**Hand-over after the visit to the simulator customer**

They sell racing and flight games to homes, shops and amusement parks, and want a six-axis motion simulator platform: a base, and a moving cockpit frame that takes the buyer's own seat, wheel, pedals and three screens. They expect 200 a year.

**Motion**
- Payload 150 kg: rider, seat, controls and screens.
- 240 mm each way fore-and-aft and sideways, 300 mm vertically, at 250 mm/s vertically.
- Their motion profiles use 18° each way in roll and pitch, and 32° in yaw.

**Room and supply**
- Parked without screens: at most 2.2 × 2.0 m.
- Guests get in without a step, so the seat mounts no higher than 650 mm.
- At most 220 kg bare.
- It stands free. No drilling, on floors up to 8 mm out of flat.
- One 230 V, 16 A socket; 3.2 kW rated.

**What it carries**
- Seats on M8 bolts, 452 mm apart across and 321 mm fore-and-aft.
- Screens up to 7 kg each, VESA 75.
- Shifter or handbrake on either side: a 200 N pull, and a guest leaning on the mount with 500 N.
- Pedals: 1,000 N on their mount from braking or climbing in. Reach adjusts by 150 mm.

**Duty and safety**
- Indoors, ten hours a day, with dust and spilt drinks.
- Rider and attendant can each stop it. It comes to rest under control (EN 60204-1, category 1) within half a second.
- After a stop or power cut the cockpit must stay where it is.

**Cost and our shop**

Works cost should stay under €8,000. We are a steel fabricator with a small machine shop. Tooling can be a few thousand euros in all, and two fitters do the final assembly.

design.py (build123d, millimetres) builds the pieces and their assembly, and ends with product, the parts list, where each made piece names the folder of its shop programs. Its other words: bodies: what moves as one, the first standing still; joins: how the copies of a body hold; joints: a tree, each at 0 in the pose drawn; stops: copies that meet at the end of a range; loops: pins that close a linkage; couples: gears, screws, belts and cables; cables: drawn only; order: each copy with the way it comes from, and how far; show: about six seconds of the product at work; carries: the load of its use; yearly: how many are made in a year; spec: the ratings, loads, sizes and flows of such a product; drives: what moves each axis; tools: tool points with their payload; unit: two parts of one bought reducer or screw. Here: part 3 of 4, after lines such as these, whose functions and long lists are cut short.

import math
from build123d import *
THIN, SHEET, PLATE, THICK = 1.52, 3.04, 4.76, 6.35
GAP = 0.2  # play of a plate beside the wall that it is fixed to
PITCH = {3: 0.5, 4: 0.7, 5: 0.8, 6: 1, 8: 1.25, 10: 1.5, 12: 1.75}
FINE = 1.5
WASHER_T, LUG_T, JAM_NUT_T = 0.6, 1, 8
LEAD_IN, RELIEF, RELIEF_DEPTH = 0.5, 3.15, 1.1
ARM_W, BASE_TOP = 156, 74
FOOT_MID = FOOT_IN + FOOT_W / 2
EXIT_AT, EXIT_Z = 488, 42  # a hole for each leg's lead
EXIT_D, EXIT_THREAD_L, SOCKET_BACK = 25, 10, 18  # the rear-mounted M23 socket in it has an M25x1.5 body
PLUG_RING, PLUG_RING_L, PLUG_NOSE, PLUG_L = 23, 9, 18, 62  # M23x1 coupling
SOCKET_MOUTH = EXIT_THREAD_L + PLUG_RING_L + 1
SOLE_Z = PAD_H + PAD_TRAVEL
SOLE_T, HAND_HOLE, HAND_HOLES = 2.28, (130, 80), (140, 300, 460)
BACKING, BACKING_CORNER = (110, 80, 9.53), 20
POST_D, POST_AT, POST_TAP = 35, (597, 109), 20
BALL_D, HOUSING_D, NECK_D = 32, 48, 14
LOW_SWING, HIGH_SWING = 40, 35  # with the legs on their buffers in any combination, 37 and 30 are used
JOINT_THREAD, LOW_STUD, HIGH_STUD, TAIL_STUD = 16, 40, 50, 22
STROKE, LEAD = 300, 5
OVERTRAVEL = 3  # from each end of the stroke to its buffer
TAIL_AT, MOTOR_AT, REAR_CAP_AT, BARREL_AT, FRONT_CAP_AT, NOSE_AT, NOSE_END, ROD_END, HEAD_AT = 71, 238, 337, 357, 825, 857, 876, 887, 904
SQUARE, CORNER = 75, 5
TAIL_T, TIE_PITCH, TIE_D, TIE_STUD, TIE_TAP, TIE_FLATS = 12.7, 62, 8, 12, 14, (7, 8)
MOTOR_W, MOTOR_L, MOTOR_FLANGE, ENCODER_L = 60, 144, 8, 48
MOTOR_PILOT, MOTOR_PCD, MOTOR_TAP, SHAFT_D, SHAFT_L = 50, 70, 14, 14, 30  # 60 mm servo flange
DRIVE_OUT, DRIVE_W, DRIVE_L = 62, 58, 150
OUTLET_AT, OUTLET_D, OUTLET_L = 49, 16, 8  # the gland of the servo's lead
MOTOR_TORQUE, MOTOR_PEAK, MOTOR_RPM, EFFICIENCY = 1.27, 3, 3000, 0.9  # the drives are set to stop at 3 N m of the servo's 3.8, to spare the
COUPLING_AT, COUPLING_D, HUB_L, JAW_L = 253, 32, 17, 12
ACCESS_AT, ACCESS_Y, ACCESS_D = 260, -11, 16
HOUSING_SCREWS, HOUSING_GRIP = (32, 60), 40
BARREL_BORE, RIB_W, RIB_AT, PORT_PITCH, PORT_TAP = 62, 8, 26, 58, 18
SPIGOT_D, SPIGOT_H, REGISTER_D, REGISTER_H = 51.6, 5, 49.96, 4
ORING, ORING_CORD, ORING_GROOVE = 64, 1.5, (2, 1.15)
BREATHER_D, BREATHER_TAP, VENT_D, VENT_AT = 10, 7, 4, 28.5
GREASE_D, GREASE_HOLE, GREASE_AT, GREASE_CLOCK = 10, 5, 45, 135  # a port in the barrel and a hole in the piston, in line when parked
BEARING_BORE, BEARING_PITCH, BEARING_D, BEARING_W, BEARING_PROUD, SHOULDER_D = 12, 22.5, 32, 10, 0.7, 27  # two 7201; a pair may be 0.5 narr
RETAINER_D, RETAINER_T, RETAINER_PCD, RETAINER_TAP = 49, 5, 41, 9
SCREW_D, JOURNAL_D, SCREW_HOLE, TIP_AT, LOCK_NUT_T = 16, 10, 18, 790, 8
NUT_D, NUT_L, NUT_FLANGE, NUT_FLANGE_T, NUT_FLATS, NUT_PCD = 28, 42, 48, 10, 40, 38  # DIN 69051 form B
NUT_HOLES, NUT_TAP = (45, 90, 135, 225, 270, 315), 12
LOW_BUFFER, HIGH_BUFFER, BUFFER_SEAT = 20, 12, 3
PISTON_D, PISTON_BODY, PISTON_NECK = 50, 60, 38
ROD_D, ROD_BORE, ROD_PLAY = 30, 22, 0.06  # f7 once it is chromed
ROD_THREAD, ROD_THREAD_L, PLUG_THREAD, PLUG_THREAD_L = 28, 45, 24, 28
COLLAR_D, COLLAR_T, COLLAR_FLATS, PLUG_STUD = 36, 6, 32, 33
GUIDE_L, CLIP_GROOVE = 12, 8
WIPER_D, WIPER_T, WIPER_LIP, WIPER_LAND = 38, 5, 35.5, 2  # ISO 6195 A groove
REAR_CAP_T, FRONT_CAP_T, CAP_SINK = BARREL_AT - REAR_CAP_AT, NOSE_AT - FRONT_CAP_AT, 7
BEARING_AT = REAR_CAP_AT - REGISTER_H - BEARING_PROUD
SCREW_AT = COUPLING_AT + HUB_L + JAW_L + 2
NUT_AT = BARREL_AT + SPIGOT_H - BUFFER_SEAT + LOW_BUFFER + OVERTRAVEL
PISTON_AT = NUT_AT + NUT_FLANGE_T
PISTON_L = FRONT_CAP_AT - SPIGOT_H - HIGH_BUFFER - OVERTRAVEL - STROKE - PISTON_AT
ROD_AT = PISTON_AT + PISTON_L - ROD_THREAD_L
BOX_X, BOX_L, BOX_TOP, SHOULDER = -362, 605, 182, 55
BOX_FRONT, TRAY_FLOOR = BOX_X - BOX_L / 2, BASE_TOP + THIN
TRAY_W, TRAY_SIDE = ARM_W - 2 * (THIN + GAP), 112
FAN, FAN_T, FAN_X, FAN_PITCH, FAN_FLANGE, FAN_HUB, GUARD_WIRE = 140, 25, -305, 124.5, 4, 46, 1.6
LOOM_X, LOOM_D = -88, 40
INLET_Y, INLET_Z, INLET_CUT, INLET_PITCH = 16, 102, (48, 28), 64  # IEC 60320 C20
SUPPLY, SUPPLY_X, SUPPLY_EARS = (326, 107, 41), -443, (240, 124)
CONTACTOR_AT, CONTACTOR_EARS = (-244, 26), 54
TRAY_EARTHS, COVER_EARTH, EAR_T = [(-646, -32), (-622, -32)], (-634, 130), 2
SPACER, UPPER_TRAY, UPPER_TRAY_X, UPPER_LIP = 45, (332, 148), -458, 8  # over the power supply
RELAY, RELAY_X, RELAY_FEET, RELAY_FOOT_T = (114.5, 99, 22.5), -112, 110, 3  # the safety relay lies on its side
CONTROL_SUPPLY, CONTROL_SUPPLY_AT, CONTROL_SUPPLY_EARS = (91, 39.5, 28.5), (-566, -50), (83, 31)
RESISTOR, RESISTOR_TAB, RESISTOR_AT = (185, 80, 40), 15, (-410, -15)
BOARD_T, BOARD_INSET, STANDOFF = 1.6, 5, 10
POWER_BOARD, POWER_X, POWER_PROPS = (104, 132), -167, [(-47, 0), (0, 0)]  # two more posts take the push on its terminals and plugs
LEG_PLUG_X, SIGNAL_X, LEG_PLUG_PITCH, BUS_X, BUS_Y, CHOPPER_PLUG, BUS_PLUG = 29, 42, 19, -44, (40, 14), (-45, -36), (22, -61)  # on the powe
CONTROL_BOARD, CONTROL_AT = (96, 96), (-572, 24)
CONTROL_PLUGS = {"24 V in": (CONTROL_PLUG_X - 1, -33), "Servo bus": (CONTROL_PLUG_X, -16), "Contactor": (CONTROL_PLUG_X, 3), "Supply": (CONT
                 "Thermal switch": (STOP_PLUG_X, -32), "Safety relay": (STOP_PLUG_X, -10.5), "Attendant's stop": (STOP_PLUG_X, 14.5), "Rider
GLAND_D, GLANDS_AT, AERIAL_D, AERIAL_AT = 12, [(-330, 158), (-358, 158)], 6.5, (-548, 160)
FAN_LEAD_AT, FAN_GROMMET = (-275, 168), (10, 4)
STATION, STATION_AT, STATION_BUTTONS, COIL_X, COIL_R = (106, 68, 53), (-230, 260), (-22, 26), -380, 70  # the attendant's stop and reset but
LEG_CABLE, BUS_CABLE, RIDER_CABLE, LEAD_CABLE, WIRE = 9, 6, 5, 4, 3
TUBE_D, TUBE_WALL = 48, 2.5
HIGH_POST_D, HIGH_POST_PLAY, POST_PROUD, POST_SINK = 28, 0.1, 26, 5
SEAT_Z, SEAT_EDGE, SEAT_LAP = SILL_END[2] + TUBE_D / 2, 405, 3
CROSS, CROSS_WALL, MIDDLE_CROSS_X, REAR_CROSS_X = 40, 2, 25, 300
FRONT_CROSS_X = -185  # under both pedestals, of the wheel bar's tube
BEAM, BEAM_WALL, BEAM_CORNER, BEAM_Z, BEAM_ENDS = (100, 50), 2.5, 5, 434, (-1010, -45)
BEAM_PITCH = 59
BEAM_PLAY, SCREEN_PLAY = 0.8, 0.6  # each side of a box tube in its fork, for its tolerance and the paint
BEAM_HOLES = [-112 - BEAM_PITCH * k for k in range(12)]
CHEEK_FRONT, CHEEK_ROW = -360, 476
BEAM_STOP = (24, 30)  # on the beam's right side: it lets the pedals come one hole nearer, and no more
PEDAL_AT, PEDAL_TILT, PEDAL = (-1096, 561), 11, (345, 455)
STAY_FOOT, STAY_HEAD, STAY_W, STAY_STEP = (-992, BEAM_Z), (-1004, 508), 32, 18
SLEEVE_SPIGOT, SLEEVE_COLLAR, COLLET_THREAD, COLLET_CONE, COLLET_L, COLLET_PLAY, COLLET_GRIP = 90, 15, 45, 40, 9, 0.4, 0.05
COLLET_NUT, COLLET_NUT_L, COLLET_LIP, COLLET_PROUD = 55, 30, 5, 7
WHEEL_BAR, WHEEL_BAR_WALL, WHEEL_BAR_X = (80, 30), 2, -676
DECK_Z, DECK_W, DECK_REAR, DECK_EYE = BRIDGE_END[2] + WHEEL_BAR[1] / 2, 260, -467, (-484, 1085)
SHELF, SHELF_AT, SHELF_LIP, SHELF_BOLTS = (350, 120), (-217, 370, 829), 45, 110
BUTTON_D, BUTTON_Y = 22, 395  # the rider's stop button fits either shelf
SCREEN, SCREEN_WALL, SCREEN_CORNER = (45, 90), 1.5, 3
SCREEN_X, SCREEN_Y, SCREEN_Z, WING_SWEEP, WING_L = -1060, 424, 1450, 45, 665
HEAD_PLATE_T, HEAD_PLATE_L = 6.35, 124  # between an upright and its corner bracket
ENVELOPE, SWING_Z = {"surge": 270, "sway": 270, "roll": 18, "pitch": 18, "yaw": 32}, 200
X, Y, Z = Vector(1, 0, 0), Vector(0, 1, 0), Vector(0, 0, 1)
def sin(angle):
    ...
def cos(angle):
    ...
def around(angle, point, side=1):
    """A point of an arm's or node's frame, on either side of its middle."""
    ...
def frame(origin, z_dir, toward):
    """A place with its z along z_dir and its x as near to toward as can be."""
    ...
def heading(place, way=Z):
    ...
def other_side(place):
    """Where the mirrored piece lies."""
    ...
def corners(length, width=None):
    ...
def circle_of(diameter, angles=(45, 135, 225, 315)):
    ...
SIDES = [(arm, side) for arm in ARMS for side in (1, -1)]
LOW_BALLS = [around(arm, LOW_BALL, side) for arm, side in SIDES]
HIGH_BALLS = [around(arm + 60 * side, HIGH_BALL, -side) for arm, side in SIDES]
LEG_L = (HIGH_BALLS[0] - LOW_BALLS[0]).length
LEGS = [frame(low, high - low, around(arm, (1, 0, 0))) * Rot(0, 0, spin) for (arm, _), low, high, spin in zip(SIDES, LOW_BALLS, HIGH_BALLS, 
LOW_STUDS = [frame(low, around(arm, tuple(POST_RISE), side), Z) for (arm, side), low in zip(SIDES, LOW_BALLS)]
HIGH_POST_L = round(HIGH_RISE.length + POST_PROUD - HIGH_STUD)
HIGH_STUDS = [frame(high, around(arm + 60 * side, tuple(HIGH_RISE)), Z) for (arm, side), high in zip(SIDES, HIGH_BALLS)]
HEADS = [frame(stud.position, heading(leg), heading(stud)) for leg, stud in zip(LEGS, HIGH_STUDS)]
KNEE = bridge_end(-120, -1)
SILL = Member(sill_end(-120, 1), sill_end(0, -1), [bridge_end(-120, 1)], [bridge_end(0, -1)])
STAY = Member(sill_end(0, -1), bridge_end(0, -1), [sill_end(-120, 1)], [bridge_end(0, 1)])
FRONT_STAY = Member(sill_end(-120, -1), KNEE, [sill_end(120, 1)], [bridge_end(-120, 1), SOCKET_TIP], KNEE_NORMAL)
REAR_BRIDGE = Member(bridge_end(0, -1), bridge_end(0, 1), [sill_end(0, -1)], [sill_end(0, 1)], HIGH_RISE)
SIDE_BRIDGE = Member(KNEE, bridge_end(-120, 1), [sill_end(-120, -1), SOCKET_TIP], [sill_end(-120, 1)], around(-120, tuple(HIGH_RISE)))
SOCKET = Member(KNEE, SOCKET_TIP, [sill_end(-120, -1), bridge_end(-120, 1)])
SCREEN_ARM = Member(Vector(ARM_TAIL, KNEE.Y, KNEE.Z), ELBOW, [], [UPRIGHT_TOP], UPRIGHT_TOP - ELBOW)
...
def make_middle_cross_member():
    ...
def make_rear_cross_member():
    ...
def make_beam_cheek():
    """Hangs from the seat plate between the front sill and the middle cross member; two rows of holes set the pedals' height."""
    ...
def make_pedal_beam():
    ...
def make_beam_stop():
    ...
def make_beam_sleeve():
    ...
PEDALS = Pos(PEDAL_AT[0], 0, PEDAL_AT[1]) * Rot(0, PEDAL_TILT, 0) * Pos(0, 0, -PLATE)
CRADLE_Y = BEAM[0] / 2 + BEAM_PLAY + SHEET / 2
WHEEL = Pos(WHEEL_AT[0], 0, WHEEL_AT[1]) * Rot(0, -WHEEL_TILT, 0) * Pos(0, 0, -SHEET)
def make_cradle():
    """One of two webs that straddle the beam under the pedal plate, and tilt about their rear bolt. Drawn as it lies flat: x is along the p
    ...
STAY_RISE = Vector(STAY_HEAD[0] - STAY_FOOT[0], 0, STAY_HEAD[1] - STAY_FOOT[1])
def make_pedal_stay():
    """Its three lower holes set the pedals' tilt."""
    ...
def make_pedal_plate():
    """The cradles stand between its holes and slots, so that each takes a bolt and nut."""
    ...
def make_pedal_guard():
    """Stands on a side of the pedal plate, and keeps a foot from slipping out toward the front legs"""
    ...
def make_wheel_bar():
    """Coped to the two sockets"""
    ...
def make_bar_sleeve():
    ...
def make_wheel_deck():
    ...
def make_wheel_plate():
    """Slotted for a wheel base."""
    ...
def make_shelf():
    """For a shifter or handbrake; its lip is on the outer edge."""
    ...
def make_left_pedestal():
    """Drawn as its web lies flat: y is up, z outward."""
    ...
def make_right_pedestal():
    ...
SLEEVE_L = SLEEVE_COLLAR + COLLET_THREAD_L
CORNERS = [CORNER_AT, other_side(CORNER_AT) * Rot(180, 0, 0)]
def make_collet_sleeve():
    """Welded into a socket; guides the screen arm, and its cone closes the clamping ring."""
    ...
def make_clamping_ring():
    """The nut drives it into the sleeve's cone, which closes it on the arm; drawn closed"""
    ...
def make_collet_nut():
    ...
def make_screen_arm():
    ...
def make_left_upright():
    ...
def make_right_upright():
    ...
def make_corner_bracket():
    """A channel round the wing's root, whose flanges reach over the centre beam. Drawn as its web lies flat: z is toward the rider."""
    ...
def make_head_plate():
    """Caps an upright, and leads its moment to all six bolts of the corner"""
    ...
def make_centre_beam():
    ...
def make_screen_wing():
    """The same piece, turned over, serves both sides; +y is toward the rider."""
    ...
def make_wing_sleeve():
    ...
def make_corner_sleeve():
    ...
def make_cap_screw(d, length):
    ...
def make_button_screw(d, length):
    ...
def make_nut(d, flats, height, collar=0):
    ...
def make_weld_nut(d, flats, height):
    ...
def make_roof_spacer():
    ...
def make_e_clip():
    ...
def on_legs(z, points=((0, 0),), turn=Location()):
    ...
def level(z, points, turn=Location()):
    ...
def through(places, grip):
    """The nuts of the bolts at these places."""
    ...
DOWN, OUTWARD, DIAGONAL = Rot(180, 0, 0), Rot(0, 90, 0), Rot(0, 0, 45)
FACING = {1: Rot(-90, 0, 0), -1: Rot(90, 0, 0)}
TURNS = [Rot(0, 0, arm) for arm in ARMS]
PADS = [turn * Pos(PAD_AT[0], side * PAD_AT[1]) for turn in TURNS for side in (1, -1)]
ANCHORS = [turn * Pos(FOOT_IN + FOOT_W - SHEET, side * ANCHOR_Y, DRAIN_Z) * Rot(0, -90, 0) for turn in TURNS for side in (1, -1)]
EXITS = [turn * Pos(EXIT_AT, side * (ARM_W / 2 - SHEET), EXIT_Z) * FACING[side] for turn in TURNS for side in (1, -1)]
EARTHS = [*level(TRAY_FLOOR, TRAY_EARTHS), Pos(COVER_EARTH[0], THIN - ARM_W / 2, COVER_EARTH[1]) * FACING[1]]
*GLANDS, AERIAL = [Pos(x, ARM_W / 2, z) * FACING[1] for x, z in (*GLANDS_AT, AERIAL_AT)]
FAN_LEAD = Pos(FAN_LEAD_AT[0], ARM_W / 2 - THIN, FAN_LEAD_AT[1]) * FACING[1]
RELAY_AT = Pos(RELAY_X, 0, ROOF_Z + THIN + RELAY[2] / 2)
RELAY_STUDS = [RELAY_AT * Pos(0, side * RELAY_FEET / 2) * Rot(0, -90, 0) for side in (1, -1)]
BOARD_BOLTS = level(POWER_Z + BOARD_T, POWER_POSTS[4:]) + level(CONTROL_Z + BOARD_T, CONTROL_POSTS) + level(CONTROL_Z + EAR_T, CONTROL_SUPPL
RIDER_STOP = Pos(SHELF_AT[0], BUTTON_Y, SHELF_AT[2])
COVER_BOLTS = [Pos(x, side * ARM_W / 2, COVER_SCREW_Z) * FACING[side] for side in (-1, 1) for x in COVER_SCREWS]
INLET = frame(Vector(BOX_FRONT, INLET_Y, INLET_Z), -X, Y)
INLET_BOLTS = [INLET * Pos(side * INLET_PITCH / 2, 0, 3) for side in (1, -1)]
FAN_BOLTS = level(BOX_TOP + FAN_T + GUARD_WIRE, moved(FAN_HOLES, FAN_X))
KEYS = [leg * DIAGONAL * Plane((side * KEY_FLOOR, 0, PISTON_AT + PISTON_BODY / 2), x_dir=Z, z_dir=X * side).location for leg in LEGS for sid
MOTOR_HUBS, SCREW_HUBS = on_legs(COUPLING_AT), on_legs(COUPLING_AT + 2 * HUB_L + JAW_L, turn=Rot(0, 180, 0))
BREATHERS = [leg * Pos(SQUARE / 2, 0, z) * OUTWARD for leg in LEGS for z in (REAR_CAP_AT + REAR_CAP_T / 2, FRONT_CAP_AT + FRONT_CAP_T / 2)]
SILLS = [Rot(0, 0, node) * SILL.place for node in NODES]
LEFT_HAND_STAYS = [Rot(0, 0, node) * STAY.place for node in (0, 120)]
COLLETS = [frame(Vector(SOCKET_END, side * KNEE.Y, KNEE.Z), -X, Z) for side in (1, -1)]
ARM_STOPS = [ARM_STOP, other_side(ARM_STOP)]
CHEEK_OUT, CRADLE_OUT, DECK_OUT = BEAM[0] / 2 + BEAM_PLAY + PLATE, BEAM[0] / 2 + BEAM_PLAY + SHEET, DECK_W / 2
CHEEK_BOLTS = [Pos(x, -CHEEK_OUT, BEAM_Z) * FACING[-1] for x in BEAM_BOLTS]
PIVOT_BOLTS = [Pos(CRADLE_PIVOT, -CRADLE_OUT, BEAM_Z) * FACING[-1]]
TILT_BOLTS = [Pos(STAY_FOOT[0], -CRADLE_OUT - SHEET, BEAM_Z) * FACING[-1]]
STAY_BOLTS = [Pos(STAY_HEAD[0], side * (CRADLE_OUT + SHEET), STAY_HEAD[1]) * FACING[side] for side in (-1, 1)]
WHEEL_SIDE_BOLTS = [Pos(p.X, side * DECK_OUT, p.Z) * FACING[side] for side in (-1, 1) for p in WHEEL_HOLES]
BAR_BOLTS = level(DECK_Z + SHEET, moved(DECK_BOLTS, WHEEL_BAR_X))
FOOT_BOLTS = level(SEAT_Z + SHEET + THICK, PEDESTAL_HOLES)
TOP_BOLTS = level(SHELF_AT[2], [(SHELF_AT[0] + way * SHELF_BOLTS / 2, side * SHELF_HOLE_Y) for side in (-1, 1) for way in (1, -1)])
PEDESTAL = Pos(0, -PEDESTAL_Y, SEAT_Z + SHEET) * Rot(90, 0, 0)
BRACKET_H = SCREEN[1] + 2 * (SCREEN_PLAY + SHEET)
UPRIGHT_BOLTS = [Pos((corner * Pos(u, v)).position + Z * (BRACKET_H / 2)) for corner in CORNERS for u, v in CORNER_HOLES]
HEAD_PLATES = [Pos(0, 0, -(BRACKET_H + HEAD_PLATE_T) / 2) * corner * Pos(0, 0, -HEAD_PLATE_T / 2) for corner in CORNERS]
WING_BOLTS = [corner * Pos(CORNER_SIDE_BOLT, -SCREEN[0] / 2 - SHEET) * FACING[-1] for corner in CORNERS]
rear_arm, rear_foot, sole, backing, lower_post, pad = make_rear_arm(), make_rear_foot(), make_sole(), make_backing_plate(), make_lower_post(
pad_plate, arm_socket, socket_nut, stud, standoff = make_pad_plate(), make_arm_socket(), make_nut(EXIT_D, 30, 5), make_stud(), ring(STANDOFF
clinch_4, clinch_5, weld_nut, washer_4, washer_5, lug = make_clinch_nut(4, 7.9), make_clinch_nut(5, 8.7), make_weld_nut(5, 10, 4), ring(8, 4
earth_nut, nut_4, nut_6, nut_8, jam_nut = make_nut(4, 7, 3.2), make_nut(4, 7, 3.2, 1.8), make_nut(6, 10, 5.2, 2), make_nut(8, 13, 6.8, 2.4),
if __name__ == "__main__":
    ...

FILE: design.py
    m3x6, m4x12, m5x20, m5x50, m6x25, m6x40, m5x25 = (make_cap_screw(*size) for size in ((3, 6), (4, 12), (5, 20), (5, 50), (6, 25), (6, 40), (5, 25)))
    m8x50, m8x60, m8x120, m8x130, m12x120 = (make_cap_screw(*size) for size in ((8, 50), (8, 60), (8, 120), (8, 130), (12, 120)))
    b4x10, b4x35, b5x8, b5x10, b6x16, b8x20 = (make_button_screw(*size) for size in ((4, 10), (4, 35), (5, 8), (5, 10), (6, 16), (8, 20)))
    anchor_nut, spacer, gland, gland_nut = make_weld_nut(8, 14, 6.5), make_nut(4, 7, SPACER), make_gland(), make_nut(GLAND_D, 18, 6)
    clip, oring, wiper, lock_nut = make_e_clip(), make_oring(), make_wiper(), make_lock_nut()
    tail_plate, tie_rod, housing, rear_cap, retainer, barrel, front_cap = make_tail_plate(), make_tie_rod(), make_coupling_housing(), make_rear_cap(), make_retainer(), make_barrel(), make_front_cap()
    bush, piston, key, rod, rod_plug, guide = make_rod_bush(), make_piston(), make_piston_key(), make_rod(), make_rod_plug(), make_tip_guide()
    servo, encoder, shaft, lead_plug = make_servo(), make_servo_encoder(), make_servo_shaft(), make_lead_plug()
    motor_hub, screw_hub, spider, ball_screw, ball_nut = make_coupling_hub(SHAFT_D), make_coupling_hub(JOURNAL_D), make_spider(), make_ball_screw(), make_ball_nut()
    outer_ring, inner_ring = ring(BEARING_D, BEARING_PITCH + 0.1, BEARING_W, 0.3), ring(BEARING_PITCH, BEARING_BORE, BEARING_W, 0.3)
    lower_buffer, upper_buffer = make_lower_buffer(), ring(PISTON_NECK + 4, ROD_D - 1, HIGH_BUFFER, 0)
    breather, access_plug, grease_plug = make_screw_plug(BREATHER_D, BREATHER_TAP - 2, 13, 2.5), make_screw_plug(ACCESS_D, 7, 20, 3), make_screw_plug(GREASE_D, 6, 13, 2)
    lower_joint, lower_stud, upper_joint, upper_stud = make_lower_joint(), make_lower_stud(), make_upper_joint(), make_upper_stud()
    sill, left_hand_stay, right_hand_stay, upper_post, cheek = make_sill(), make_left_hand_stay(), make_right_hand_stay(), make_upper_post(), make_beam_cheek()
    pedal_stay, shelf, sleeve, clamping_ring, collet_nut = make_pedal_stay(), make_shelf(), make_collet_sleeve(), make_clamping_ring(), make_collet_nut()
    screen_arm, head_plate, bracket, wing = make_screen_arm(), make_head_plate(), make_corner_bracket(), make_screen_wing()
    cradle, roof_spacer, pedal_guard = make_cradle(), make_roof_spacer(), make_pedal_guard()
    beam_sleeve, bar_sleeve, wing_sleeve, corner_sleeve = make_beam_sleeve(), make_bar_sleeve(), make_wing_sleeve(), make_corner_sleeve()
    assembly = Compound(children=[
        TURNS[0] * Pos(0, 0, BASE_TOP - SHEET) * make_front_arm(),  # Front arm-1
        *[turn * Pos(0, 0, BASE_TOP - SHEET) * rear_arm for turn in TURNS[1:]],  # Rear arm
        TURNS[0] * Pos(FOOT_MID, 0, BASE_TOP - SHEET) * make_front_foot(),  # Front foot-1
        *[turn * Pos(FOOT_MID, 0, BASE_TOP - SHEET) * rear_foot for turn in TURNS[1:]],  # Rear foot
        *[turn * Pos(0, 0, SOLE_Z) * sole for turn in TURNS],  # Sole
        *[Rot(0, 0, arm) * Pos(FOOT_MID, side * POST_AT[1], BASE_TOP - SHEET - BACKING[2]) * backing for arm, side in SIDES],  # Backing plate
        *[place * Pos(0, 0, -LOW_STUD) * lower_post for place in LOW_STUDS],  # Lower post
        *[place * Pos(0, 0, SOLE_Z + SOLE_T) * pad_plate for place in PADS],  # Pad plate
        *[place * weld_nut for place in level(BASE_TOP - SHEET, TRAY_HOLES, DOWN)],  # Weld nut
        *[place * anchor_nut for place in ANCHORS],  # Anchor nut
        *[place * pad for place in PADS],  # Floor pad
        *[place * arm_socket for place in EXITS],  # Arm socket
        *[place * Pos(0, 0, SHEET) * socket_nut for place in EXITS],  # Socket nut
        *[place * Pos(0, 0, SOCKET_MOUTH) * DOWN * lead_plug for place in EXITS],  # Arm plug
        Pos(BOX_X, 0, BASE_TOP) * make_tray(),  # Tray-1
        *[place * washer_5 for place in level(TRAY_FLOOR, TRAY_HOLES)],  # Tray washer
        *[place * b5x10 for place in level(TRAY_FLOOR + WASHER_T, TRAY_HOLES)],  # Tray screw
        *[place * stud for place in level(BASE_TOP, SUPPLY_STUDS + CONTACTOR_STUDS) + level(UPPER_Z, RESISTOR_STUDS) + [at * Pos(0, 0, -THIN) for at in RELAY_STUDS]],  # Tray stud
        *[place * nut_4 for place in level(TRAY_FLOOR + EAR_T, CONTACTOR_STUDS) + level(UPPER_Z + THIN + EAR_T, RESISTOR_STUDS) + [at * Pos(0, 0, RELAY_FOOT_T) for at in RELAY_STUDS]],  # Stud nut
        *[place * Pos(0, 0, -THIN) * stud for place in EARTHS],  # Earth stud
        *[place * washer_4 for place in EARTHS],  # Serrated washer
        *[place * Pos(0, 0, WASHER_T) * lug for place in EARTHS],  # Earth lug
        *[place * Pos(0, 0, WASHER_T + LUG_T) * earth_nut for place in EARTHS],  # Earth nut
        *[place * clinch_5 for place in through(COVER_BOLTS, 2 * THIN + GAP)],  # Cover nut
        *[place * clinch_4 for place in through(INLET_BOLTS, 3 + THIN)],  # Inlet nut
        Pos(LOOM_X, 0, BASE_TOP) * make_grommet(LOOM_D, LOOM_D - 6, THIN),  # Tray grommet-1
        INLET * make_mains_inlet(),  # Mains inlet-1
        *[place * b4x10 for place in INLET_BOLTS],  # Inlet screw
        Pos(SUPPLY_X, 0, TRAY_FLOOR) * make_power_supply(),  # Power supply-1
        Pos(*CONTACTOR_AT, TRAY_FLOOR) * make_contactor(),  # Contactor-1
        *[place * spacer for place in level(TRAY_FLOOR + EAR_T, SUPPLY_STUDS)],  # Spacer
        Pos(UPPER_TRAY_X, 0, UPPER_Z) * make_upper_tray(),  # Upper tray-1
        *[place * b4x10 for place in level(UPPER_Z + THIN, SUPPLY_STUDS)],  # Spacer screw
        Pos(*RESISTOR_AT, UPPER_Z + THIN) * make_brake_resistor(),  # Brake resistor-1
        *[place * standoff for place in level(BASE_TOP, POWER_POSTS) + level(UPPER_Z, CONTROL_POSTS + CONTROL_SUPPLY_POSTS)],  # Standoff
        Pos(POWER_X, 0, POWER_Z) * make_power_board(),  # Power board-1
        Pos(*CONTROL_AT, CONTROL_Z) * make_controller_board(),  # Controller board-1
        Pos(*CONTROL_SUPPLY_AT, CONTROL_Z) * make_control_supply(),  # Control supply-1
        *[place * roof_spacer for place in level(POWER_Z + BOARD_T, ROOF_POSTS)],  # Roof spacer
        Pos(0, 0, ROOF_Z) * make_drip_roof(),  # Drip roof-1
        RELAY_AT * make_safety_relay(),  # Safety relay-1
        *[place * m3x6 for place in BOARD_BOLTS],  # Board screw
        Pos(BOX_X, 0, BOX_TOP - THIN) * make_box_cover(),  # Box cover-1
        *[place * b5x8 for place in COVER_BOLTS],  # Cover screw
        Pos(FAN_X, 0, BOX_TOP) * make_fan(),  # Fan-1
        Pos(FAN_X, 0, BOX_TOP + FAN_T) * make_fan_guard(),  # Fan guard-1
        *[place * b4x35 for place in FAN_BOLTS],  # Fan screw
        *[place * clinch_4 for place in through(FAN_BOLTS, GUARD_WIRE + FAN_T + THIN)],  # Fan nut
        FAN_LEAD * make_grommet(*FAN_GROMMET, THIN),  # Fan grommet-1
        *[place * gland for place in GLANDS],  # Cable gland
        *[place * gland_nut for place in through(GLANDS, THIN)],  # Gland nut
        AERIAL * make_aerial(),  # Aerial-1
        through([AERIAL], THIN)[0] * make_nut(AERIAL_D, 8, 2),  # Aerial nut-1
        Pos(*STATION_AT) * make_stop_station(),  # Stop station-1
        Pos(*STATION_AT) * Pos(STATION_BUTTONS[0], 0, STATION[2]) * make_stop_button(),  # Emergency stop button-1
        Pos(*STATION_AT) * Pos(STATION_BUTTONS[1], 0, STATION[2]) * make_reset_button(),  # Reset button-1
        *[place * DOWN * lower_stud for place in LOW_STUDS],  # Lower ball stud
        *[leg * lower_joint for leg in LEGS],  # Lower ball joint
        *[place * tail_plate for place in on_legs(TAIL_AT)],  # Tail plate
        *[place * jam_nut for place in on_legs(TAIL_AT + TAIL_T)],  # Tail nut
        *[place * tie_rod for place in on_legs(TAIL_AT + TAIL_T, corners(TIE_PITCH))],  # Tie rod
        *[place * m5x25 for place in on_legs(TAIL_AT, corners(TIE_PITCH), DOWN)],  # Tie screw
        *[place * servo for place in on_legs(MOTOR_AT)],  # Servo motor
        *[place * encoder for place in on_legs(MOTOR_AT - MOTOR_L + ENCODER_L)],  # Servo encoder
        *[place * shaft for place in on_legs(MOTOR_AT)],  # Servo shaft
        *[place * m5x20 for place in on_legs(MOTOR_AT - MOTOR_FLANGE, circle_of(MOTOR_PCD), DOWN)],  # Motor screw
        *[place * housing for place in on_legs(MOTOR_AT)],  # Coupling housing
        *[place * m5x50 for place in on_legs(REAR_CAP_AT - HOUSING_GRIP, corners(*HOUSING_SCREWS), DOWN)],  # Housing screw
        *[place * access_plug for place in on_legs(ACCESS_AT, [(SQUARE / 2, ACCESS_Y)], OUTWARD)],  # Access plug
        *[place * motor_hub for place in MOTOR_HUBS],  # Motor hub
        *[place * spider for place in on_legs(COUPLING_AT + HUB_L)],  # Coupling spider
        *[place * screw_hub for place in SCREW_HUBS],  # Screw hub
        *[place * HUB_SCREW * m4x12 for pair in zip(SCREW_HUBS, MOTOR_HUBS) for place in pair],  # Hub screw
        *[place * rear_cap for place in on_legs(REAR_CAP_AT)],  # Rear cap
        *[place * m6x25 for place in on_legs(REAR_CAP_AT + CAP_SINK, corners(PORT_PITCH), DOWN)],  # Rear cap screw
        *[leg * Pos(0, 0, BEARING_AT + k * BEARING_W) * outer_ring for leg in LEGS for k in (1, 0)],  # Bearing outer ring
        *[leg * Pos(0, 0, BEARING_AT + k * BEARING_W) * inner_ring for leg in LEGS for k in (1, 0)],  # Bearing inner ring

        *[place * lock_nut for place in on_legs(BEARING_AT - LOCK_NUT_T)],  # Bearing lock nut
        *[place * retainer for place in on_legs(BEARING_AT - RETAINER_T)],  # Retainer
        *[place * m4x12 for place in on_legs(BEARING_AT - RETAINER_T, circle_of(RETAINER_PCD), DOWN)],  # Retainer screw
        *[place * lower_buffer for place in on_legs(NUT_AT - OVERTRAVEL - LOW_BUFFER)],  # Lower buffer
        *[place * ball_screw for place in on_legs(SCREW_AT, turn=Rot(0, 0, 180))],  # Ball screw
        *[place * ball_nut for place in on_legs(NUT_AT, turn=DIAGONAL)],  # Ball nut
        *[leg * DIAGONAL * Pos(x, y, NUT_AT) * DOWN * m5x20 for leg in LEGS for x, y in circle_of(NUT_PCD, NUT_HOLES)],  # Piston screw
        *[place * piston for place in on_legs(PISTON_AT, turn=DIAGONAL)],  # Piston
        *[place * key for place in KEYS],  # Piston key
        *[place * guide for place in on_legs(TIP_AT)],  # Tip guide
        *[place * clip for place in on_legs(TIP_AT + GUIDE_L + 0.1)],  # Tip clip
        *[place * rod for place in on_legs(ROD_AT)],  # Rod
        *[place * upper_buffer for place in on_legs(PISTON_AT + PISTON_L)],  # Upper buffer
        *[place * barrel for place in on_legs(BARREL_AT)],  # Barrel
        *[leg * Pos(0, 0, z) * oring for leg in LEGS for z in (BARREL_AT - ORING_GROOVE[1] / 2, FRONT_CAP_AT + ORING_GROOVE[1] / 2)],  # Cap O-ring
        *[place * front_cap for place in on_legs(FRONT_CAP_AT)],  # Front cap
        *[place * m6x40 for place in on_legs(NOSE_AT - CAP_SINK, corners(PORT_PITCH))],  # Front cap screw
        *[place * bush for place in on_legs(FRONT_CAP_AT - SPIGOT_H)],  # Rod bush
        *[place * wiper for place in on_legs(NOSE_END - WIPER_LAND - WIPER_T)],  # Rod wiper
        *[place * breather for place in BREATHERS],  # Breather
        *[place * grease_plug for place in on_legs(PISTON_AT + GREASE_AT, [(-SQUARE / 2, 0)], Rot(0, -90, 0))],  # Grease plug
        *[place * rod_plug for place in on_legs(ROD_END)],  # Rod plug
        *[place * jam_nut for place in on_legs(HEAD_AT - JAM_NUT_T)],  # Jam nut
        *[place * upper_joint for place in HEADS],  # Upper ball joint
        *[place * upper_stud for place in HIGH_STUDS],  # Upper ball stud
        *[place * Pos(0, 0, HIGH_STUD) * upper_post for place in HIGH_STUDS],  # Upper post
        *[place * Pos(0, 0, HIGH_STUD + HIGH_POST_L - POST_SINK) * m12x120 for place in HIGH_STUDS],  # Post screw
        *[place * sill for place in SILLS],  # Sill
        *[place * left_hand_stay for place in LEFT_HAND_STAYS],  # Left hand stay
        *[other_side(place) * right_hand_stay for place in LEFT_HAND_STAYS],  # Right hand stay
        FRONT_STAY.place * make_left_front_stay(),  # Left front stay-1
        other_side(FRONT_STAY.place) * make_right_front_stay(),  # Right front stay-1
        REAR_BRIDGE.place * make_rear_bridge(),  # Rear bridge-1
        SIDE_BRIDGE.place * make_left_bridge(),  # Left bridge-1
        other_side(SIDE_BRIDGE.place) * make_right_bridge(),  # Right bridge-1
        SOCKET.place * make_left_socket(),  # Left socket-1
        other_side(SOCKET.place) * make_right_socket(),  # Right socket-1
        Pos(0, 0, SEAT_Z) * make_seat_plate(),  # Seat plate-1
        Pos(FRONT_CROSS_X, 0, SEAT_Z - WHEEL_BAR[1] / 2) * Rot(0, 0, 90) * make_front_cross_member(),  # Front cross member-1
        Pos(MIDDLE_CROSS_X, 0, SEAT_Z - CROSS / 2) * Rot(0, 0, 90) * make_middle_cross_member(),  # Middle cross member-1
        Pos(REAR_CROSS_X, 0, SEAT_Z - CROSS / 2) * Rot(0, 0, 90) * make_rear_cross_member(),  # Rear cross member-1
        *[Pos(0, y, 0) * FACING[-1] * cheek for y in (PLATE - CHEEK_OUT, CHEEK_OUT)],  # Beam cheek
        Pos(BEAM_ENDS[0], 0, BEAM_Z) * make_pedal_beam(),  # Pedal beam-1
        *[Pos(x, (BEAM_WALL - BEAM[0]) / 2, BEAM_Z) * FACING[1] * beam_sleeve for x in (*BEAM_HOLES, STAY_FOOT[0])],  # Beam sleeve
        Pos(CHEEK_FRONT - BEAM_PITCH - 2 - BEAM_STOP[0] / 2, BEAM[0] / 2, BEAM_Z) * FACING[1] * make_beam_stop(),  # Beam stop-1
        *[PEDALS * Pos(0, side * CRADLE_Y + SHEET / 2) * FACING[-1] * cradle for side in (-1, 1)],  # Cradle
        *[frame(Vector(STAY_FOOT[0], side * CRADLE_OUT, BEAM_Z), Y * side, STAY_RISE) * pedal_stay for side in (-1, 1)],  # Pedal stay
        PEDALS * make_pedal_plate(),  # Pedal plate-1
        *[PEDALS * Pos(PEDAL[0] / 2, side * (PEDAL[1] - SHEET) / 2 + SHEET / 2, PLATE) * FACING[-1] * pedal_guard for side in (-1, 1)],  # Pedal guard
        *[place * m8x130 for place in CHEEK_BOLTS + TILT_BOLTS],  # Beam bolt
        *[place * m8x120 for place in PIVOT_BOLTS],  # Cradle bolt
        *[place * nut_8 for place in through(CHEEK_BOLTS, 2 * CHEEK_OUT) + through(TILT_BOLTS, 2 * (CRADLE_OUT + SHEET)) + through(PIVOT_BOLTS, 2 * CRADLE_OUT)],  # Beam nut
        Pos(WHEEL_BAR_X, 0, KNEE.Z) * Rot(0, 0, 90) * make_wheel_bar(),  # Wheel bar-1
        *[place * bar_sleeve for place in through(BAR_BOLTS, SHEET + WHEEL_BAR_WALL / 2) + through(FOOT_BOLTS, THICK + SHEET + WHEEL_BAR_WALL / 2)],  # Bar sleeve
        Pos(WHEEL_BAR_X, 0, DECK_Z) * make_wheel_deck(),  # Wheel deck-1
        WHEEL * make_wheel_plate(),  # Wheel plate-1
        *[place * m8x50 for place in BAR_BOLTS],  # Deck bolt
        *[place * nut_8 for place in through(BAR_BOLTS, SHEET + WHEEL_BAR[1])],  # Deck nut
        *[place * b6x16 for place in WHEEL_SIDE_BOLTS],  # Plate screw
        *[place * nut_6 for place in through(WHEEL_SIDE_BOLTS, 2 * SHEET + GAP)],  # Plate nut
        PEDESTAL * make_left_pedestal(),  # Left pedestal-1
        other_side(PEDESTAL) * make_right_pedestal(),  # Right pedestal-1
        *[Pos(SHELF_AT[0], side * SHELF_AT[1], SHELF_AT[2] - SHEET) * Rot(0, 0, 90 - 90 * side) * shelf for side in (-1, 1)],  # Shelf
        *[place * m8x50 for place in FOOT_BOLTS],  # Pedestal bolt
        *[place * b8x20 for place in TOP_BOLTS + STAY_BOLTS],  # Bracket screw
        *[place * nut_8 for place in through(FOOT_BOLTS, THICK + SHEET + WHEEL_BAR[1]) + through(TOP_BOLTS, SHEET + THICK) + through(STAY_BOLTS, 2 * SHEET)],  # Bracket nut
        RIDER_STOP * make_rider_stop(),  # Rider stop button-1
        through([RIDER_STOP], SHEET)[0] * make_nut(BUTTON_D, 27, 5),  # Button nut-1
        *[place * sleeve for place in COLLETS],  # Collet sleeve
        *[place * Pos(0, 0, SLEEVE_L) * clamping_ring for place in COLLETS],  # Clamping ring
        *[place * Pos(0, 0, SLEEVE_L + COLLET_PROUD + COLLET_LIP - COLLET_NUT_L) * collet_nut for place in COLLETS],  # Collet nut
        *[place * screen_arm for place in (SCREEN_ARM.place, other_side(SCREEN_ARM.place))],  # Screen arm
        *[place * b5x8 for place in ARM_STOPS],  # Stop screw
        UPRIGHT.place * make_left_upright(),  # Left upright-1
        other_side(UPRIGHT.place) * make_right_upright(),  # Right upright-1
        *[place * head_plate for place in HEAD_PLATES],  # Head plate
        *[corner * Pos(0, -SCREEN[0] / 2 - SHEET) * FACING[1] * bracket for corner in CORNERS],  # Corner bracket
        Pos(SCREEN_X, 0, SCREEN_Z) * Rot(0, 0, -90) * make_centre_beam(),  # Centre beam-1
        *[corner * wing for corner in CORNERS],  # Screen wing
        *[place * wing_sleeve for place in through(WING_BOLTS, SHEET + SCREEN_WALL / 2)],  # Wing sleeve
        *[place * corner_sleeve for place in through(UPRIGHT_BOLTS, SHEET + SCREEN_PLAY + SCREEN_WALL / 2)],  # Corner sleeve
        *[place * m8x120 for place in UPRIGHT_BOLTS],  # Corner bolt
        *[place * m8x60 for place in WING_BOLTS],  # Wing bolt
        *[place * nut_8 for place in through(UPRIGHT_BOLTS, BRACKET_H + HEAD_PLATE_T) + through(WING_BOLTS, SHEET + SCREEN[0])],  # Corner nut
    ])


# ---------------------------------------------------------------- the product

SIX = range(1, 7)
BLACK, ANODISED, OXIDE, GLOSS = "#303136 paint", "#34353c anodised aluminium", "blackened steel", "#1c1c20 paint"
MILD, STRUCTURAL, ALUMINIUM = "mild steel S235", "structural steel S355", "aluminium 6061-T6"
THRUST = 2 * math.pi * EFFICIENCY / (LEAD / 1000)  # N for each N m of the motor


def made(material, finish, *pieces, **more):
    return {name: {"folder": name.lower().replace(" ", "_"), "material": material, "finish": finish, **more} for name in pieces}


def bought(name, finish, material, grams, *threads):
    return {"bought": name, "finish": finish, "material": material, "grams": grams, **({"threads": list(threads)} if threads else {})}


def thread(male, d, pitch, start, end, x=0, y=0):
    return {"male": male, "d": d, "pitch": pitch, "from": [x, y, start], "to": [x, y, end]}


def copies(piece, last, first=1):
    return [f"{piece}-{k}" for k in range(first, last + 1)]


def of_leg(i, *pieces):
    """The copies of these pieces that belong to leg i."""
    each = {"Tie rod": 4, "Tie screw": 4, "Motor screw": 4, "Housing screw": 4, "Rear cap screw": 4, "Front cap screw": 4, "Retainer screw": 4, "Piston screw": 6,
            "Bearing outer ring": 2, "Bearing inner ring": 2, "Piston key": 2, "Cap O-ring": 2, "Breather": 2, "Hub screw": 2}
    return [name for piece in pieces for n in [each.get(piece, 1)] for name in copies(piece, i * n, (i - 1) * n + 1)]


def put(names, way, travel):
    return {"put": [names] if isinstance(names, str) else names, "from": tuple(way.normalized()), "travel": travel}


def one_by_one(piece, places, travel, way=Z, first=1):
    return [put(f"{piece}-{k}", heading(place, way), travel) for k, place in enumerate(places, first)]


def group(name, first, *steps):
    return {"group": name, "steps": [{"put": first if isinstance(first, list) else [first]}, *steps]}


def across(way):
    return Vector(way.X, -way.Y, way.Z)


def leg_steps(i):
    up, out, own = heading(LEGS[i - 1]), heading(LEGS[i - 1], X), lambda *pieces: of_leg(i, *pieces)
    keys, rings, low, inward = own("Piston key"), own("Cap O-ring"), LOW_STUDS[i - 1], heading(HIGH_STUDS[i - 1])
    swing = {"at": tuple((low * Pos(0, 0, -LOW_STUD)).position - inward * 14), "axis": tuple(inward.cross(up).normalized()), "angle": 0.6}
    return [
        group(f"spindle {i}", own("Ball screw", "Ball nut"), put(own("Piston"), up, 440), put(own("Piston screw"), -up, 30), put(own("Tip guide"), up, 25),
              put(own("Tip clip"), -out, 20), put(own("Rod"), up, 355), put(own("Upper buffer"), up, 390),
              *[put(name, heading(KEYS[2 * i - 2 + k]), 15) for k, name in enumerate(keys)]),
        group(f"front cap {i}", own("Front cap"), put(own("Rod bush"), -up, 55), put(own("Rod wiper"), up, 12), put(rings[1], -up, 10)),
        group(f"tail {i}", own("Tail plate"), put(own("Lower ball joint", "Lower ball stud"), -up, 28), put(own("Tail nut"), up, 14)),
        group(f"leg {i}", own("Rear cap"), *[put(list(pair), -up, 30) for pair in zip(own("Bearing outer ring"), own("Bearing inner ring"))],
              put(own("Lower buffer"), up, 10), put(f"@spindle {i}", up, 110), put(own("Bearing lock nut"), -up, 55), put(own("Retainer"), -up, 55),
              put(own("Retainer screw"), -up, 20), put(rings[0], up, 540), put(own("Barrel"), up, 540), put(own("Rear cap screw"), -up, 35),
              put(f"@front cap {i}", up, 75), put(own("Front cap screw"), up, 50), put(own("Breather"), out, 12), put(own("Grease plug"), -out, 12), put(own("Rod plug"), up, 33),
              put(own("Jam nut"), up, 35), put(own("Upper ball joint", "Upper ball stud"), up, 30),
              put(own("Screw hub", "Coupling spider", "Motor hub"), -up, 25), put(own("Hub screw")[0], -out, 25), put(own("Coupling housing"), -up, 90), put(own("Housing screw"), -up, 115),
              put(own("Tie rod"), -up, 20), put(own("Servo motor", "Servo encoder", "Servo shaft"), -up, 190), put(own("Motor screw"), -up, 170), put(own("Hub screw")[1], out, 50),
              put(own("Access plug"), out, 12), put(f"@tail {i}", -up, 20), put(own("Tie screw"), -up, 30)),
        # Its lower stud is screwed in while it leans outward; then it is swung in, and its upper stud is screwed to the frame.
        {"put": [f"@leg {i}"], "turn": swing, "path": [tuple(heading(low) * 22), tuple(inward * -60), (inward.X * -60, inward.Y * -60, 0)]}, put(own("Post screw"), inward, 125)]


def strokes(heave=178, **asked):
    """How far each rod is out for a pose of the cockpit; a pose outside the controller's envelope is scaled back onto it."""
    share = max(1, sum(abs(value) / ENVELOPE[axis] for axis, value in asked.items()))
    surge, sway, roll, pitch, yaw = (asked.get(axis, 0) / share for axis in ENVELOPE)
    pose = Pos(-surge, -sway, SWING_Z + heave) * Rot(roll, pitch, yaw) * Pos(0, 0, -SWING_Z)
    return {f"leg {i}": round(((pose * Pos(high)).position - low).length - LEG_L) for i, low, high in zip(SIX, LOW_BALLS, HIGH_BALLS)}


def cable(d, colour, *stops):
    return {"d": d, "finish": f"{colour} rubber", "through": [[stop[2] if len(stop) > 2 else "base", tuple(Vector(stop[0])), tuple(Vector(stop[1]).normalized())] for stop in stops]}


def arm_cable(i):
    """From the power board, down through the tray and along the arm to its socket"""
    (arm, side), row, clock = SIDES[i - 1], (0, 5, 2, 1, 4, 3)[i - 1], (-150, 150, -30, -90, 90, 30)[i - 1]
    start = on_power_board(LEG_PLUG_X, (row - 2.5) * LEG_PLUG_PITCH, 22)
    drop = Vector(LOOM_X + 11.5 * cos(clock), 11.5 * sin(clock), start.Z)
    at = lambda x, y, z: around(arm, (x, y, z), side)
    turn = (drop + Vector(-40, 0, EXIT_Z - drop.Z), -X) if arm == 180 else (drop + Vector(40, 0, EXIT_Z - drop.Z), X)
    return cable(LEG_CABLE, "black", (start - Z * 12, Z), (start, Z), ((start + drop) / 2 + Z * (drop - start).length / 2, drop - start), (drop, -Z), (drop + Z * (BASE_TOP + 2 - drop.Z), -Z), turn,
                 (at(240, 16, EXIT_Z), at(1, 0, 0)), (at(EXIT_AT - 42, 16, EXIT_Z), at(1, 0, 0)), ((EXITS[i - 1] * Pos(0, 0, -SOCKET_BACK)).position, at(0, 1, 0)))


def on_leg(i, x, y, z, way):
    return (LEGS[i - 1] * Pos(x, y, z)).position, heading(LEGS[i - 1], way), f"barrel {i}"


def leg_lead(i):
    """The servo's own flexible lead, in a slack loop to its plug at the arm"""
    arm, side = SIDES[i - 1]
    at, outlet = lambda x, y, z: around(arm, (x, y, z), side), MOTOR_AT - DRIVE_L - OUTLET_L
    return cable(LEG_CABLE, "black", ((EXITS[i - 1] * Pos(0, 0, SOCKET_MOUTH + PLUG_L)).position, at(0, 1, 0)), (at(530, 208, 72), at(1, 0.2, 0.4)), (at(602, 184, 86), at(1, -0.8, 0.2)),
                 on_leg(i, OUTLET_AT, 0, outlet - 60, Z), on_leg(i, OUTLET_AT, 0, outlet, Z))


def hop(d, colour, a, way_a, b, way_b, *between):
    return cable(d, colour, (a, way_a), *between, (b, way_b))


def control_plug(name):
    return Vector(*CONTROL_AT, CONTROL_Z + BOARD_T + 8) + Vector(CONTROL_PLUGS[name])


def control_cable(name, d, y, z, x, *onward):
    """A sheathed cable from a plug of the controller, past the brake resistor in the incoming air as far as x."""
    plug, lane = control_plug(name), Vector(RESISTOR_AT[0] - RESISTOR[0] / 2 + (0 if z > CONTROL_Z + 20 else 30), y, z)
    way = Vector(12, y - plug.Y).normalized()
    return cable(d, "grey", (plug, Z), (plug + way * 3 * d + Z * max(z - plug.Z, 3 * d), way), (lane, X), ((x, y, z), X), *onward)


def through_gland(name, k, d, y, *onward):
    out = (GLANDS[k] * Pos(0, 0, 22)).position
    return control_cable(name, d, y, out.Z, out.X - 22, (out - Y * 30, Y), (out, Y), *onward)


def attendant_lead():
    """Six cores, out to the stop station. It lies coiled; in use its 2.5 m bring the station to the attendant."""
    y, quarters = STATION_AT[1] - COIL_R, range(19)
    coil = [((COIL_X - COIL_R * sin(90 * k), y - COIL_R * cos(90 * k), BUS_CABLE * (0.55 + k / 3.8)), (-cos(90 * k), sin(90 * k), 0)) for k in quarters]
    return through_gland("Attendant's stop", 0, BUS_CABLE, 48, ((GLANDS[0] * Pos(0, 0, 44)).position - Z * 50, -Z), *coil, ((STATION_AT[0] - STATION[0] / 2, STATION_AT[1], coil[-1][0][2]), X))


def rider_lead():
    """Four cores, tied up leg 2, then in a hanging loop that is longer than the stroke to the right front stay, and along that to the shelf."""
    stay, face, switch = other_side(FRONT_STAY.place), -SQUARE / 2 - RIDER_CABLE, (RIDER_STOP * Pos(0, 0, -40)).position
    down = -heading(stay, X)
    on_stay = lambda share: ((stay * Pos(share * FRONT_STAY.length, 0, 0)).position + X * (TUBE_D / 2 + RIDER_CABLE), down, "cockpit")
    return through_gland("Rider's stop", 1, RIDER_CABLE, 55, ((GLANDS[1] * Pos(0, 0, 50)).position - X * 60, -X), ((-520, 165, 110), Y - X),
                         on_leg(2, face, 14, TAIL_AT, Z), on_leg(2, face, 14, BARREL_AT, Z), on_leg(2, face, 14, FRONT_CAP_AT - 60, Z), on_leg(2, face - 25, 14, FRONT_CAP_AT - 30, -X),
                         ((-400, 600, 640), -Z, "barrel 2"), ((-365, 600, 570), X, "barrel 2"), ((-330, 600, 640), Z, "cockpit"), ((-375, 580, 930), Z - X, "cockpit"),
                         on_stay(0.75), on_stay(0.55), (switch - X * 40 - Z * 25, X, "cockpit"), (switch, Z, "cockpit"))


def fan_lead():
    """Two cores in a sheath, out through the grommet in the right side, and up from a drip loop to the fan's shroud."""
    hole, x = FAN_LEAD.position, FAN_LEAD_AT[0]
    shroud = Vector(x, math.sqrt((FAN / 2 - GAP) ** 2 - (x - FAN_X) ** 2), BOX_TOP + FAN_T - 2 * FAN_FLANGE)
    return control_cable("Fan", LEAD_CABLE, 62, hole.Z + 2, x - 14, (hole - Y * 3, Y), (hole + Y * 5, Y), (hole + Vector(0, 17, -4), Y), (hole + Vector(0, 30, 12), Z), ((x, ARM_W / 2 + 8, shroud.Z), -Y), (shroud, -Y))


def control_mains(colour, x, y):
    """From the inlet, up round the upper tray's front edge to the control supply."""
    end = Vector(CONTROL_SUPPLY_AT[0] - CONTROL_SUPPLY[0] / 2, CONTROL_SUPPLY_AT[1] + y, CONTROL_Z + 8)
    return hop(WIRE, colour, INLET_SIDE + Vector(x, 0, 8), -Y, end, X, ((INLET_SIDE.X + x, end.Y + 12, UPPER_Z), Z - Y / 2))


def mains_core(colour, start, way, z, y):
    """Low along the tray's left side, clear of the brake resistor and the control cables, to the power supply's terminals."""
    side, rear = WIRE + 1 - TRAY_W / 2 + THIN, SUPPLY_REAR - y - 46
    return hop(WIRE, colour, start, way, (SUPPLY_REAR, y, SUPPLY_TOP), -Z, ((start[0] + 4, -52, z), -Y), ((SUPPLY_X - SUPPLY[0] / 2 + 10, side, z), X), ((rear - 20, side, z), X),
               ((rear, side, SUPPLY_TOP), Z), (((rear + SUPPLY_REAR) / 2, (side + y) / 2, SUPPLY_TOP + (y - side) / 2), Y))


def on_power_board(x, y, height):
    return Vector(POWER_X + x, y, POWER_Z + BOARD_T + height)


SUPPLY_REAR, SUPPLY_TOP = SUPPLY_X + SUPPLY[0] / 2 + 6, TRAY_FLOOR + SUPPLY[2]
POLES = [Vector(CONTACTOR_AT[0] + x, CONTACTOR_AT[1], TRAY_FLOOR + 54) for x in (-10, 10)]
UNDER_EAVE = UPPER_Z + UPPER_LIP + 7.5
RESISTOR_ENDS = [Vector(RESISTOR_AT[0] - RESISTOR[0] / 2, RESISTOR_AT[1] - 5, UPPER_Z + RESISTOR[2] - 6), Vector(RESISTOR_AT[0] + RESISTOR[0] / 2, RESISTOR_AT[1] - 20, UNDER_EAVE)]
CONTROL_OUT = Vector(CONTROL_SUPPLY_AT[0] + CONTROL_SUPPLY[0] / 2 - 5, CONTROL_SUPPLY_AT[1] + 4, CONTROL_Z + CONTROL_SUPPLY[2] / 2)
INLET_SIDE = Vector(BOX_FRONT + 34, INLET_Y - INLET_CUT[0] / 2, INLET_Z)
LUGS = [(place * Pos(0, 4, WASHER_T + LUG_T / 2)).position for place in EARTHS]
HUB_THREAD = {"male": False, "d": 4, "pitch": PITCH[4], "from": [-0.5, *tuple(HUB_SCREW.position)[1:]], "to": [-11, *tuple(HUB_SCREW.position)[1:]]}
SERVO = "integrated servo motor 48 V 400 W 1.27 Nm 3000 rpm, 60 flange, spring-applied brake 2 Nm, two-channel safe torque off, quick-stop input, multi-turn absolute encoder, CAN, with lead"
SCREW = f"ball screw {SCREW_D} x {LEAD} C7 with flange nut, ends machined"
STOP = "emergency stop station 106 x 68 with cord grip: latching mushroom with two normally closed contacts, and reset button, 3 A"
COUPLING = "clamping jaw coupling D32, 12 Nm, D bores 14 and 10"
BEARING = "angular contact bearing 7201 B, 12 x 32 x 10, paired back to back"
IN_LINE_JOINT, ANGLE_JOINT = f"in-line ball joint M16x1.5, ball {BALL_D}, {LOW_SWING} degrees", f"angle ball joint M16x1.5 / M12 with pilot, ball {BALL_D}, {HIGH_SWING} degrees"
STANDARD = {
    "ISO4762 M3x6": ["Board screw"], "ISO4762 M4x12": ["Retainer screw", "Hub screw"], "ISO4762 M5x20": ["Motor screw", "Piston screw"], "ISO4762 M5x50": ["Housing screw"],
    "ISO4762 M6x25": ["Rear cap screw"], "ISO4762 M6x40": ["Front cap screw"], "ISO4762 M5x25": ["Tie screw"], "ISO4762 M8x50": ["Deck bolt", "Pedestal bolt"], "ISO4762 M8x60": ["Wing bolt"],
    "ISO4762 M8x120": ["Corner bolt", "Cradle bolt"], "ISO4762 M8x130": ["Beam bolt"], "ISO4762 M12x120": ["Post screw"],
    "ISO7380 M4x10": ["Inlet screw", "Spacer screw"], "ISO7380 M4x35": ["Fan screw"], "ISO7380 M5x8": ["Cover screw", "Stop screw"], "ISO7380 M5x10": ["Tray screw"], "ISO7380 M6x16": ["Plate screw"],
    "ISO7380 M8x20": ["Bracket screw"], "ISO4032 M4": ["Earth nut"], "ISO10511 M4": ["Stud nut"], "ISO7040 M6": ["Plate nut"],
    "ISO7040 M8": ["Beam nut", "Deck nut", "Bracket nut", "Corner nut"], "CLINCH M4": ["Inlet nut", "Fan nut"], "CLINCH M5": ["Cover nut"], "STUD M4x12": ["Tray stud", "Earth stud"],
    f"STANDOFF M3x{STANDOFF}": ["Standoff"], f"DIN6799 {CLIP_GROOVE}": ["Tip clip"], f"ISO4035 M{GLAND_D}x{FINE}": ["Gland nut"]}
LOOP = ["Sill-1", "Left hand stay-1", "Rear bridge-1", "Right hand stay-1", "Sill-3", "Left hand stay-2", "Right bridge-1", "Right front stay-1",
        "Sill-2", "Left front stay-1", "Left bridge-1", "Right hand stay-2"]
LOOP_WAYS = [STAY.free, REAR_BRIDGE.free, across(STAY.free), across(SILL.free), STAY.free.rotate(Axis.Z, 120), across(SIDE_BRIDGE.free), across(FRONT_STAY.free),
             SILL.free.rotate(Axis.Z, -120), FRONT_STAY.free, SIDE_BRIDGE.free, across(STAY.free.rotate(Axis.Z, 120))]
ARM_COPIES, FOOT_COPIES = ["Front arm-1", *copies("Rear arm", 2)], ["Front foot-1", *copies("Rear foot", 2)]
POST_BRIDGES = ["Left bridge-1", "Right bridge-1", "Rear bridge-1", "Left bridge-1", "Right bridge-1", "Rear bridge-1"]
CORNER_SLEEVES = {"Screen wing-1": copies("Corner sleeve", 3), "Screen wing-2": copies("Corner sleeve", 9, 7), "Centre beam-1": copies("Corner sleeve", 6, 4) + copies("Corner sleeve", 12, 10)}
WELDS = [  # MIG, in jigs, before coating; each sole's weld runs unbroken round its inside corners, the crush sleeves' welds are dressed flush, and the weld nuts are projection welded
    *zip(ARM_COPIES, FOOT_COPIES), *zip(ARM_COPIES, ARM_COPIES[1:] + ARM_COPIES[:1]), *zip(copies("Sole", 3), ARM_COPIES), *zip(copies("Sole", 3), FOOT_COPIES),
    *[(f"{piece}-{i}", FOOT_COPIES[(i - 1) // 2]) for piece in ("Backing plate", "Lower post", "Anchor nut") for i in SIX],
    *zip(LOOP, LOOP[1:] + LOOP[:1]), *zip(copies("Upper post", 6), POST_BRIDGES), *[("Seat plate-1", name) for name in copies("Sill", 3) + copies("Beam cheek", 2)],
    *[(f"{which} cross member-1", name) for which in ("Middle", "Rear") for name in ("Seat plate-1", "Sill-1", "Sill-3")],
    *[(name, other) for name in copies("Beam cheek", 2) for other in ("Sill-2", "Front cross member-1", "Middle cross member-1")],
    ("Front cross member-1", "Seat plate-1"), *[(name, "Front cross member-1") for name in copies("Bar sleeve", 8, 5)],
    ("Beam stop-1", "Pedal beam-1"), *[(name, "Pedal plate-1") for name in copies("Cradle", 2) + copies("Pedal guard", 2)],
    *[pair for k, hand in enumerate(("Left", "Right"), 1) for pair in (
        *[(f"{hand} socket-1", name) for name in (f"{hand} bridge-1", f"{hand} front stay-1", "Wheel bar-1", f"Collet sleeve-{k}")],
        (f"{hand} upright-1", f"Screen arm-{k}"), (f"{hand} upright-1", f"Head plate-{k}"), (f"Head plate-{k}", f"Corner bracket-{k}"), (f"Wing sleeve-{k}", f"Screen wing-{k}"))],
    *[(name, "Wheel bar-1") for name in copies("Bar sleeve", 4)], *[(name, "Pedal beam-1") for name in copies("Beam sleeve", 13)],
    *[(name, tube) for tube, names in CORNER_SLEEVES.items() for name in names],
    *[(f"Pad plate-{i}", f"Sole-{(i + 1) // 2}") for i in SIX], *zip(copies("Weld nut", 4), 2 * FOOT_COPIES[:1] + 2 * ARM_COPIES[:1])]
PRESSED = [
    *[(name, "Tray-1") for name in copies("Tray stud", 6) + copies("Earth stud", 2) + copies("Standoff", 6) + copies("Cover nut", 8) + copies("Inlet nut", 2)],
    *[(name, "Upper tray-1") for name in copies("Tray stud", 8, 7) + copies("Standoff", 14, 7)], *[(name, "Drip roof-1") for name in copies("Tray stud", 10, 9)],
    *[(name, "Box cover-1") for name in [*copies("Fan nut", 4), "Earth stud-3"]],
    *[(f"{a}-{i}", f"{b}-{i}") for i in SIX for a, b in (("Rod bush", "Front cap"), ("Lower buffer", "Rear cap"), ("Upper buffer", "Rod"))]]
COCKPIT = {"Upper ball stud": 6, "Upper post": 6, "Post screw": 6, "Beam cheek": 2, "Pedal stay": 2, "Beam bolt": 3, "Beam nut": 4, "Deck bolt": 4, "Deck nut": 4, "Plate screw": 4, "Plate nut": 4,
           "Shelf": 2, "Pedestal bolt": 4, "Bracket screw": 6, "Bracket nut": 10, "Collet sleeve": 2, "Clamping ring": 2, "Collet nut": 2, "Screen arm": 2, "Stop screw": 2, "Corner bracket": 2, "Screen wing": 2,
           "Cradle": 2, "Pedal guard": 2, "Head plate": 2, "Beam sleeve": 13, "Bar sleeve": 8, "Wing sleeve": 2, "Corner sleeve": 12, "Corner bolt": 12, "Wing bolt": 2, "Corner nut": 14,
           **dict.fromkeys(("Left socket", "Right socket", "Seat plate", "Front cross member", "Middle cross member", "Rear cross member", "Pedal beam", "Beam stop", "Pedal plate", "Cradle bolt", "Wheel bar",
                            "Wheel deck", "Wheel plate", "Left pedestal", "Right pedestal", "Left upright", "Right upright", "Centre beam", "Rider stop button", "Button nut"), 1)}

product = {
    "name": "Six-axis motion simulator platform",
    "yearly": 200,

    "pieces": {
        **made(MILD, BLACK, "Front arm", "Rear arm", "Front foot", "Rear foot", "Sole", "Pad plate", "Backing plate", "Lower post", "Front cross member", "Middle cross member", "Rear cross member",
               "Beam cheek", "Pedal beam", "Beam stop", "Cradle", "Pedal guard", "Pedal stay", "Wheel bar", "Wheel plate", "Shelf",
               "Head plate", "Corner bracket", "Centre beam", "Screen wing"),
        **made(STRUCTURAL, BLACK, "Sill", "Left hand stay", "Right hand stay", "Left front stay", "Right front stay", "Rear bridge", "Left bridge", "Right bridge", "Left socket", "Right socket",
               "Upper post", "Screen arm", "Left upright", "Right upright", "Seat plate", "Pedal plate", "Left pedestal", "Right pedestal", "Wheel deck",
               "Beam sleeve", "Bar sleeve", "Wing sleeve", "Corner sleeve"),
        **made(MILD, BLACK, "Collet sleeve", threads=[thread(True, COLLET_THREAD, FINE, SLEEVE_L, SLEEVE_COLLAR + RELIEF)]),
        **made("free-cutting steel 11SMnPb30", BLACK, "Collet nut", threads=[thread(False, COLLET_THREAD, FINE, 0, COLLET_NUT_L - COLLET_LIP - RELIEF)]),
        **made("steel DC01", BLACK, "Tray", "Box cover"),
        **made("galvanised steel DX51D", "zinc steel", "Upper tray", "Drip roof"),
        **made("FR4", "green", "Power board", "Controller board"),
        **made("aluminium 6063-T6", ANODISED, "Barrel"),
        **made("aluminium 6063-T6", ANODISED, "Coupling housing", threads=[thread(False, 6, PITCH[6], 0, TIE_TAP, x, y) for x, y in corners(TIE_PITCH)]),
        **made(ALUMINIUM, ANODISED, "Rear cap", "Front cap", "Tail plate"),
        **made(ALUMINIUM, "aluminium", "Piston", threads=[thread(False, ROD_THREAD, FINE, PISTON_L, PISTON_L - ROD_THREAD_L - 3)]),
        **made(STRUCTURAL, "chrome", "Rod", threads=[thread(True, ROD_THREAD, FINE, 0, ROD_THREAD_L - RELIEF), thread(False, PLUG_THREAD, FINE, ROD_END - ROD_AT, ROD_END - ROD_AT - PLUG_THREAD_L - 3)]),
        **made("steel C45", "zinc steel", "Rod plug", threads=[thread(True, PLUG_THREAD, FINE, -PLUG_THREAD_L, -RELIEF), thread(True, JOINT_THREAD, FINE, COLLAR_T + PLUG_STUD, COLLAR_T + RELIEF)]),
        **made("steel C45", OXIDE, "Retainer"),
        **made("stainless steel 303", "stainless steel", "Tie rod", threads=[thread(True, 6, PITCH[6], MOTOR_AT - TAIL_AT - TAIL_T + TIE_STUD, MOTOR_AT - TAIL_AT - TAIL_T + 2)]),
        **made("brass CW617N", "brass", "Clamping ring"),
        **made("acetal (POM)", "white plastic", "Piston key", "Tip guide"),
        **{name: {"bought": size, "finish": OXIDE} for size, pieces in STANDARD.items() for name in pieces},
        **dict.fromkeys(("Jam nut", "Tail nut"), {"bought": f"ISO4035 M{JOINT_THREAD}x{FINE}", "finish": "zinc steel"}),
        "Cable gland": {"bought": f"GLAND M{GLAND_D}", "finish": "black plastic"},
        "Cap O-ring": {"bought": f"ORING {ORING}x{ORING_CORD}", "material": "rubber NBR"},
        "Servo motor": bought(SERVO, BLACK, "aluminium", 1800),
        "Servo encoder": bought(SERVO, "aluminium", "aluminium", 150),
        "Servo shaft": bought(SERVO, "steel", "steel", 105),
        "Arm plug": bought("keyed M23 hybrid plug, 2 x 30 A and 5 signals, IP65", "black plastic", "brass", 110, thread(False, PLUG_RING, 1, PLUG_RING_L, 0)),
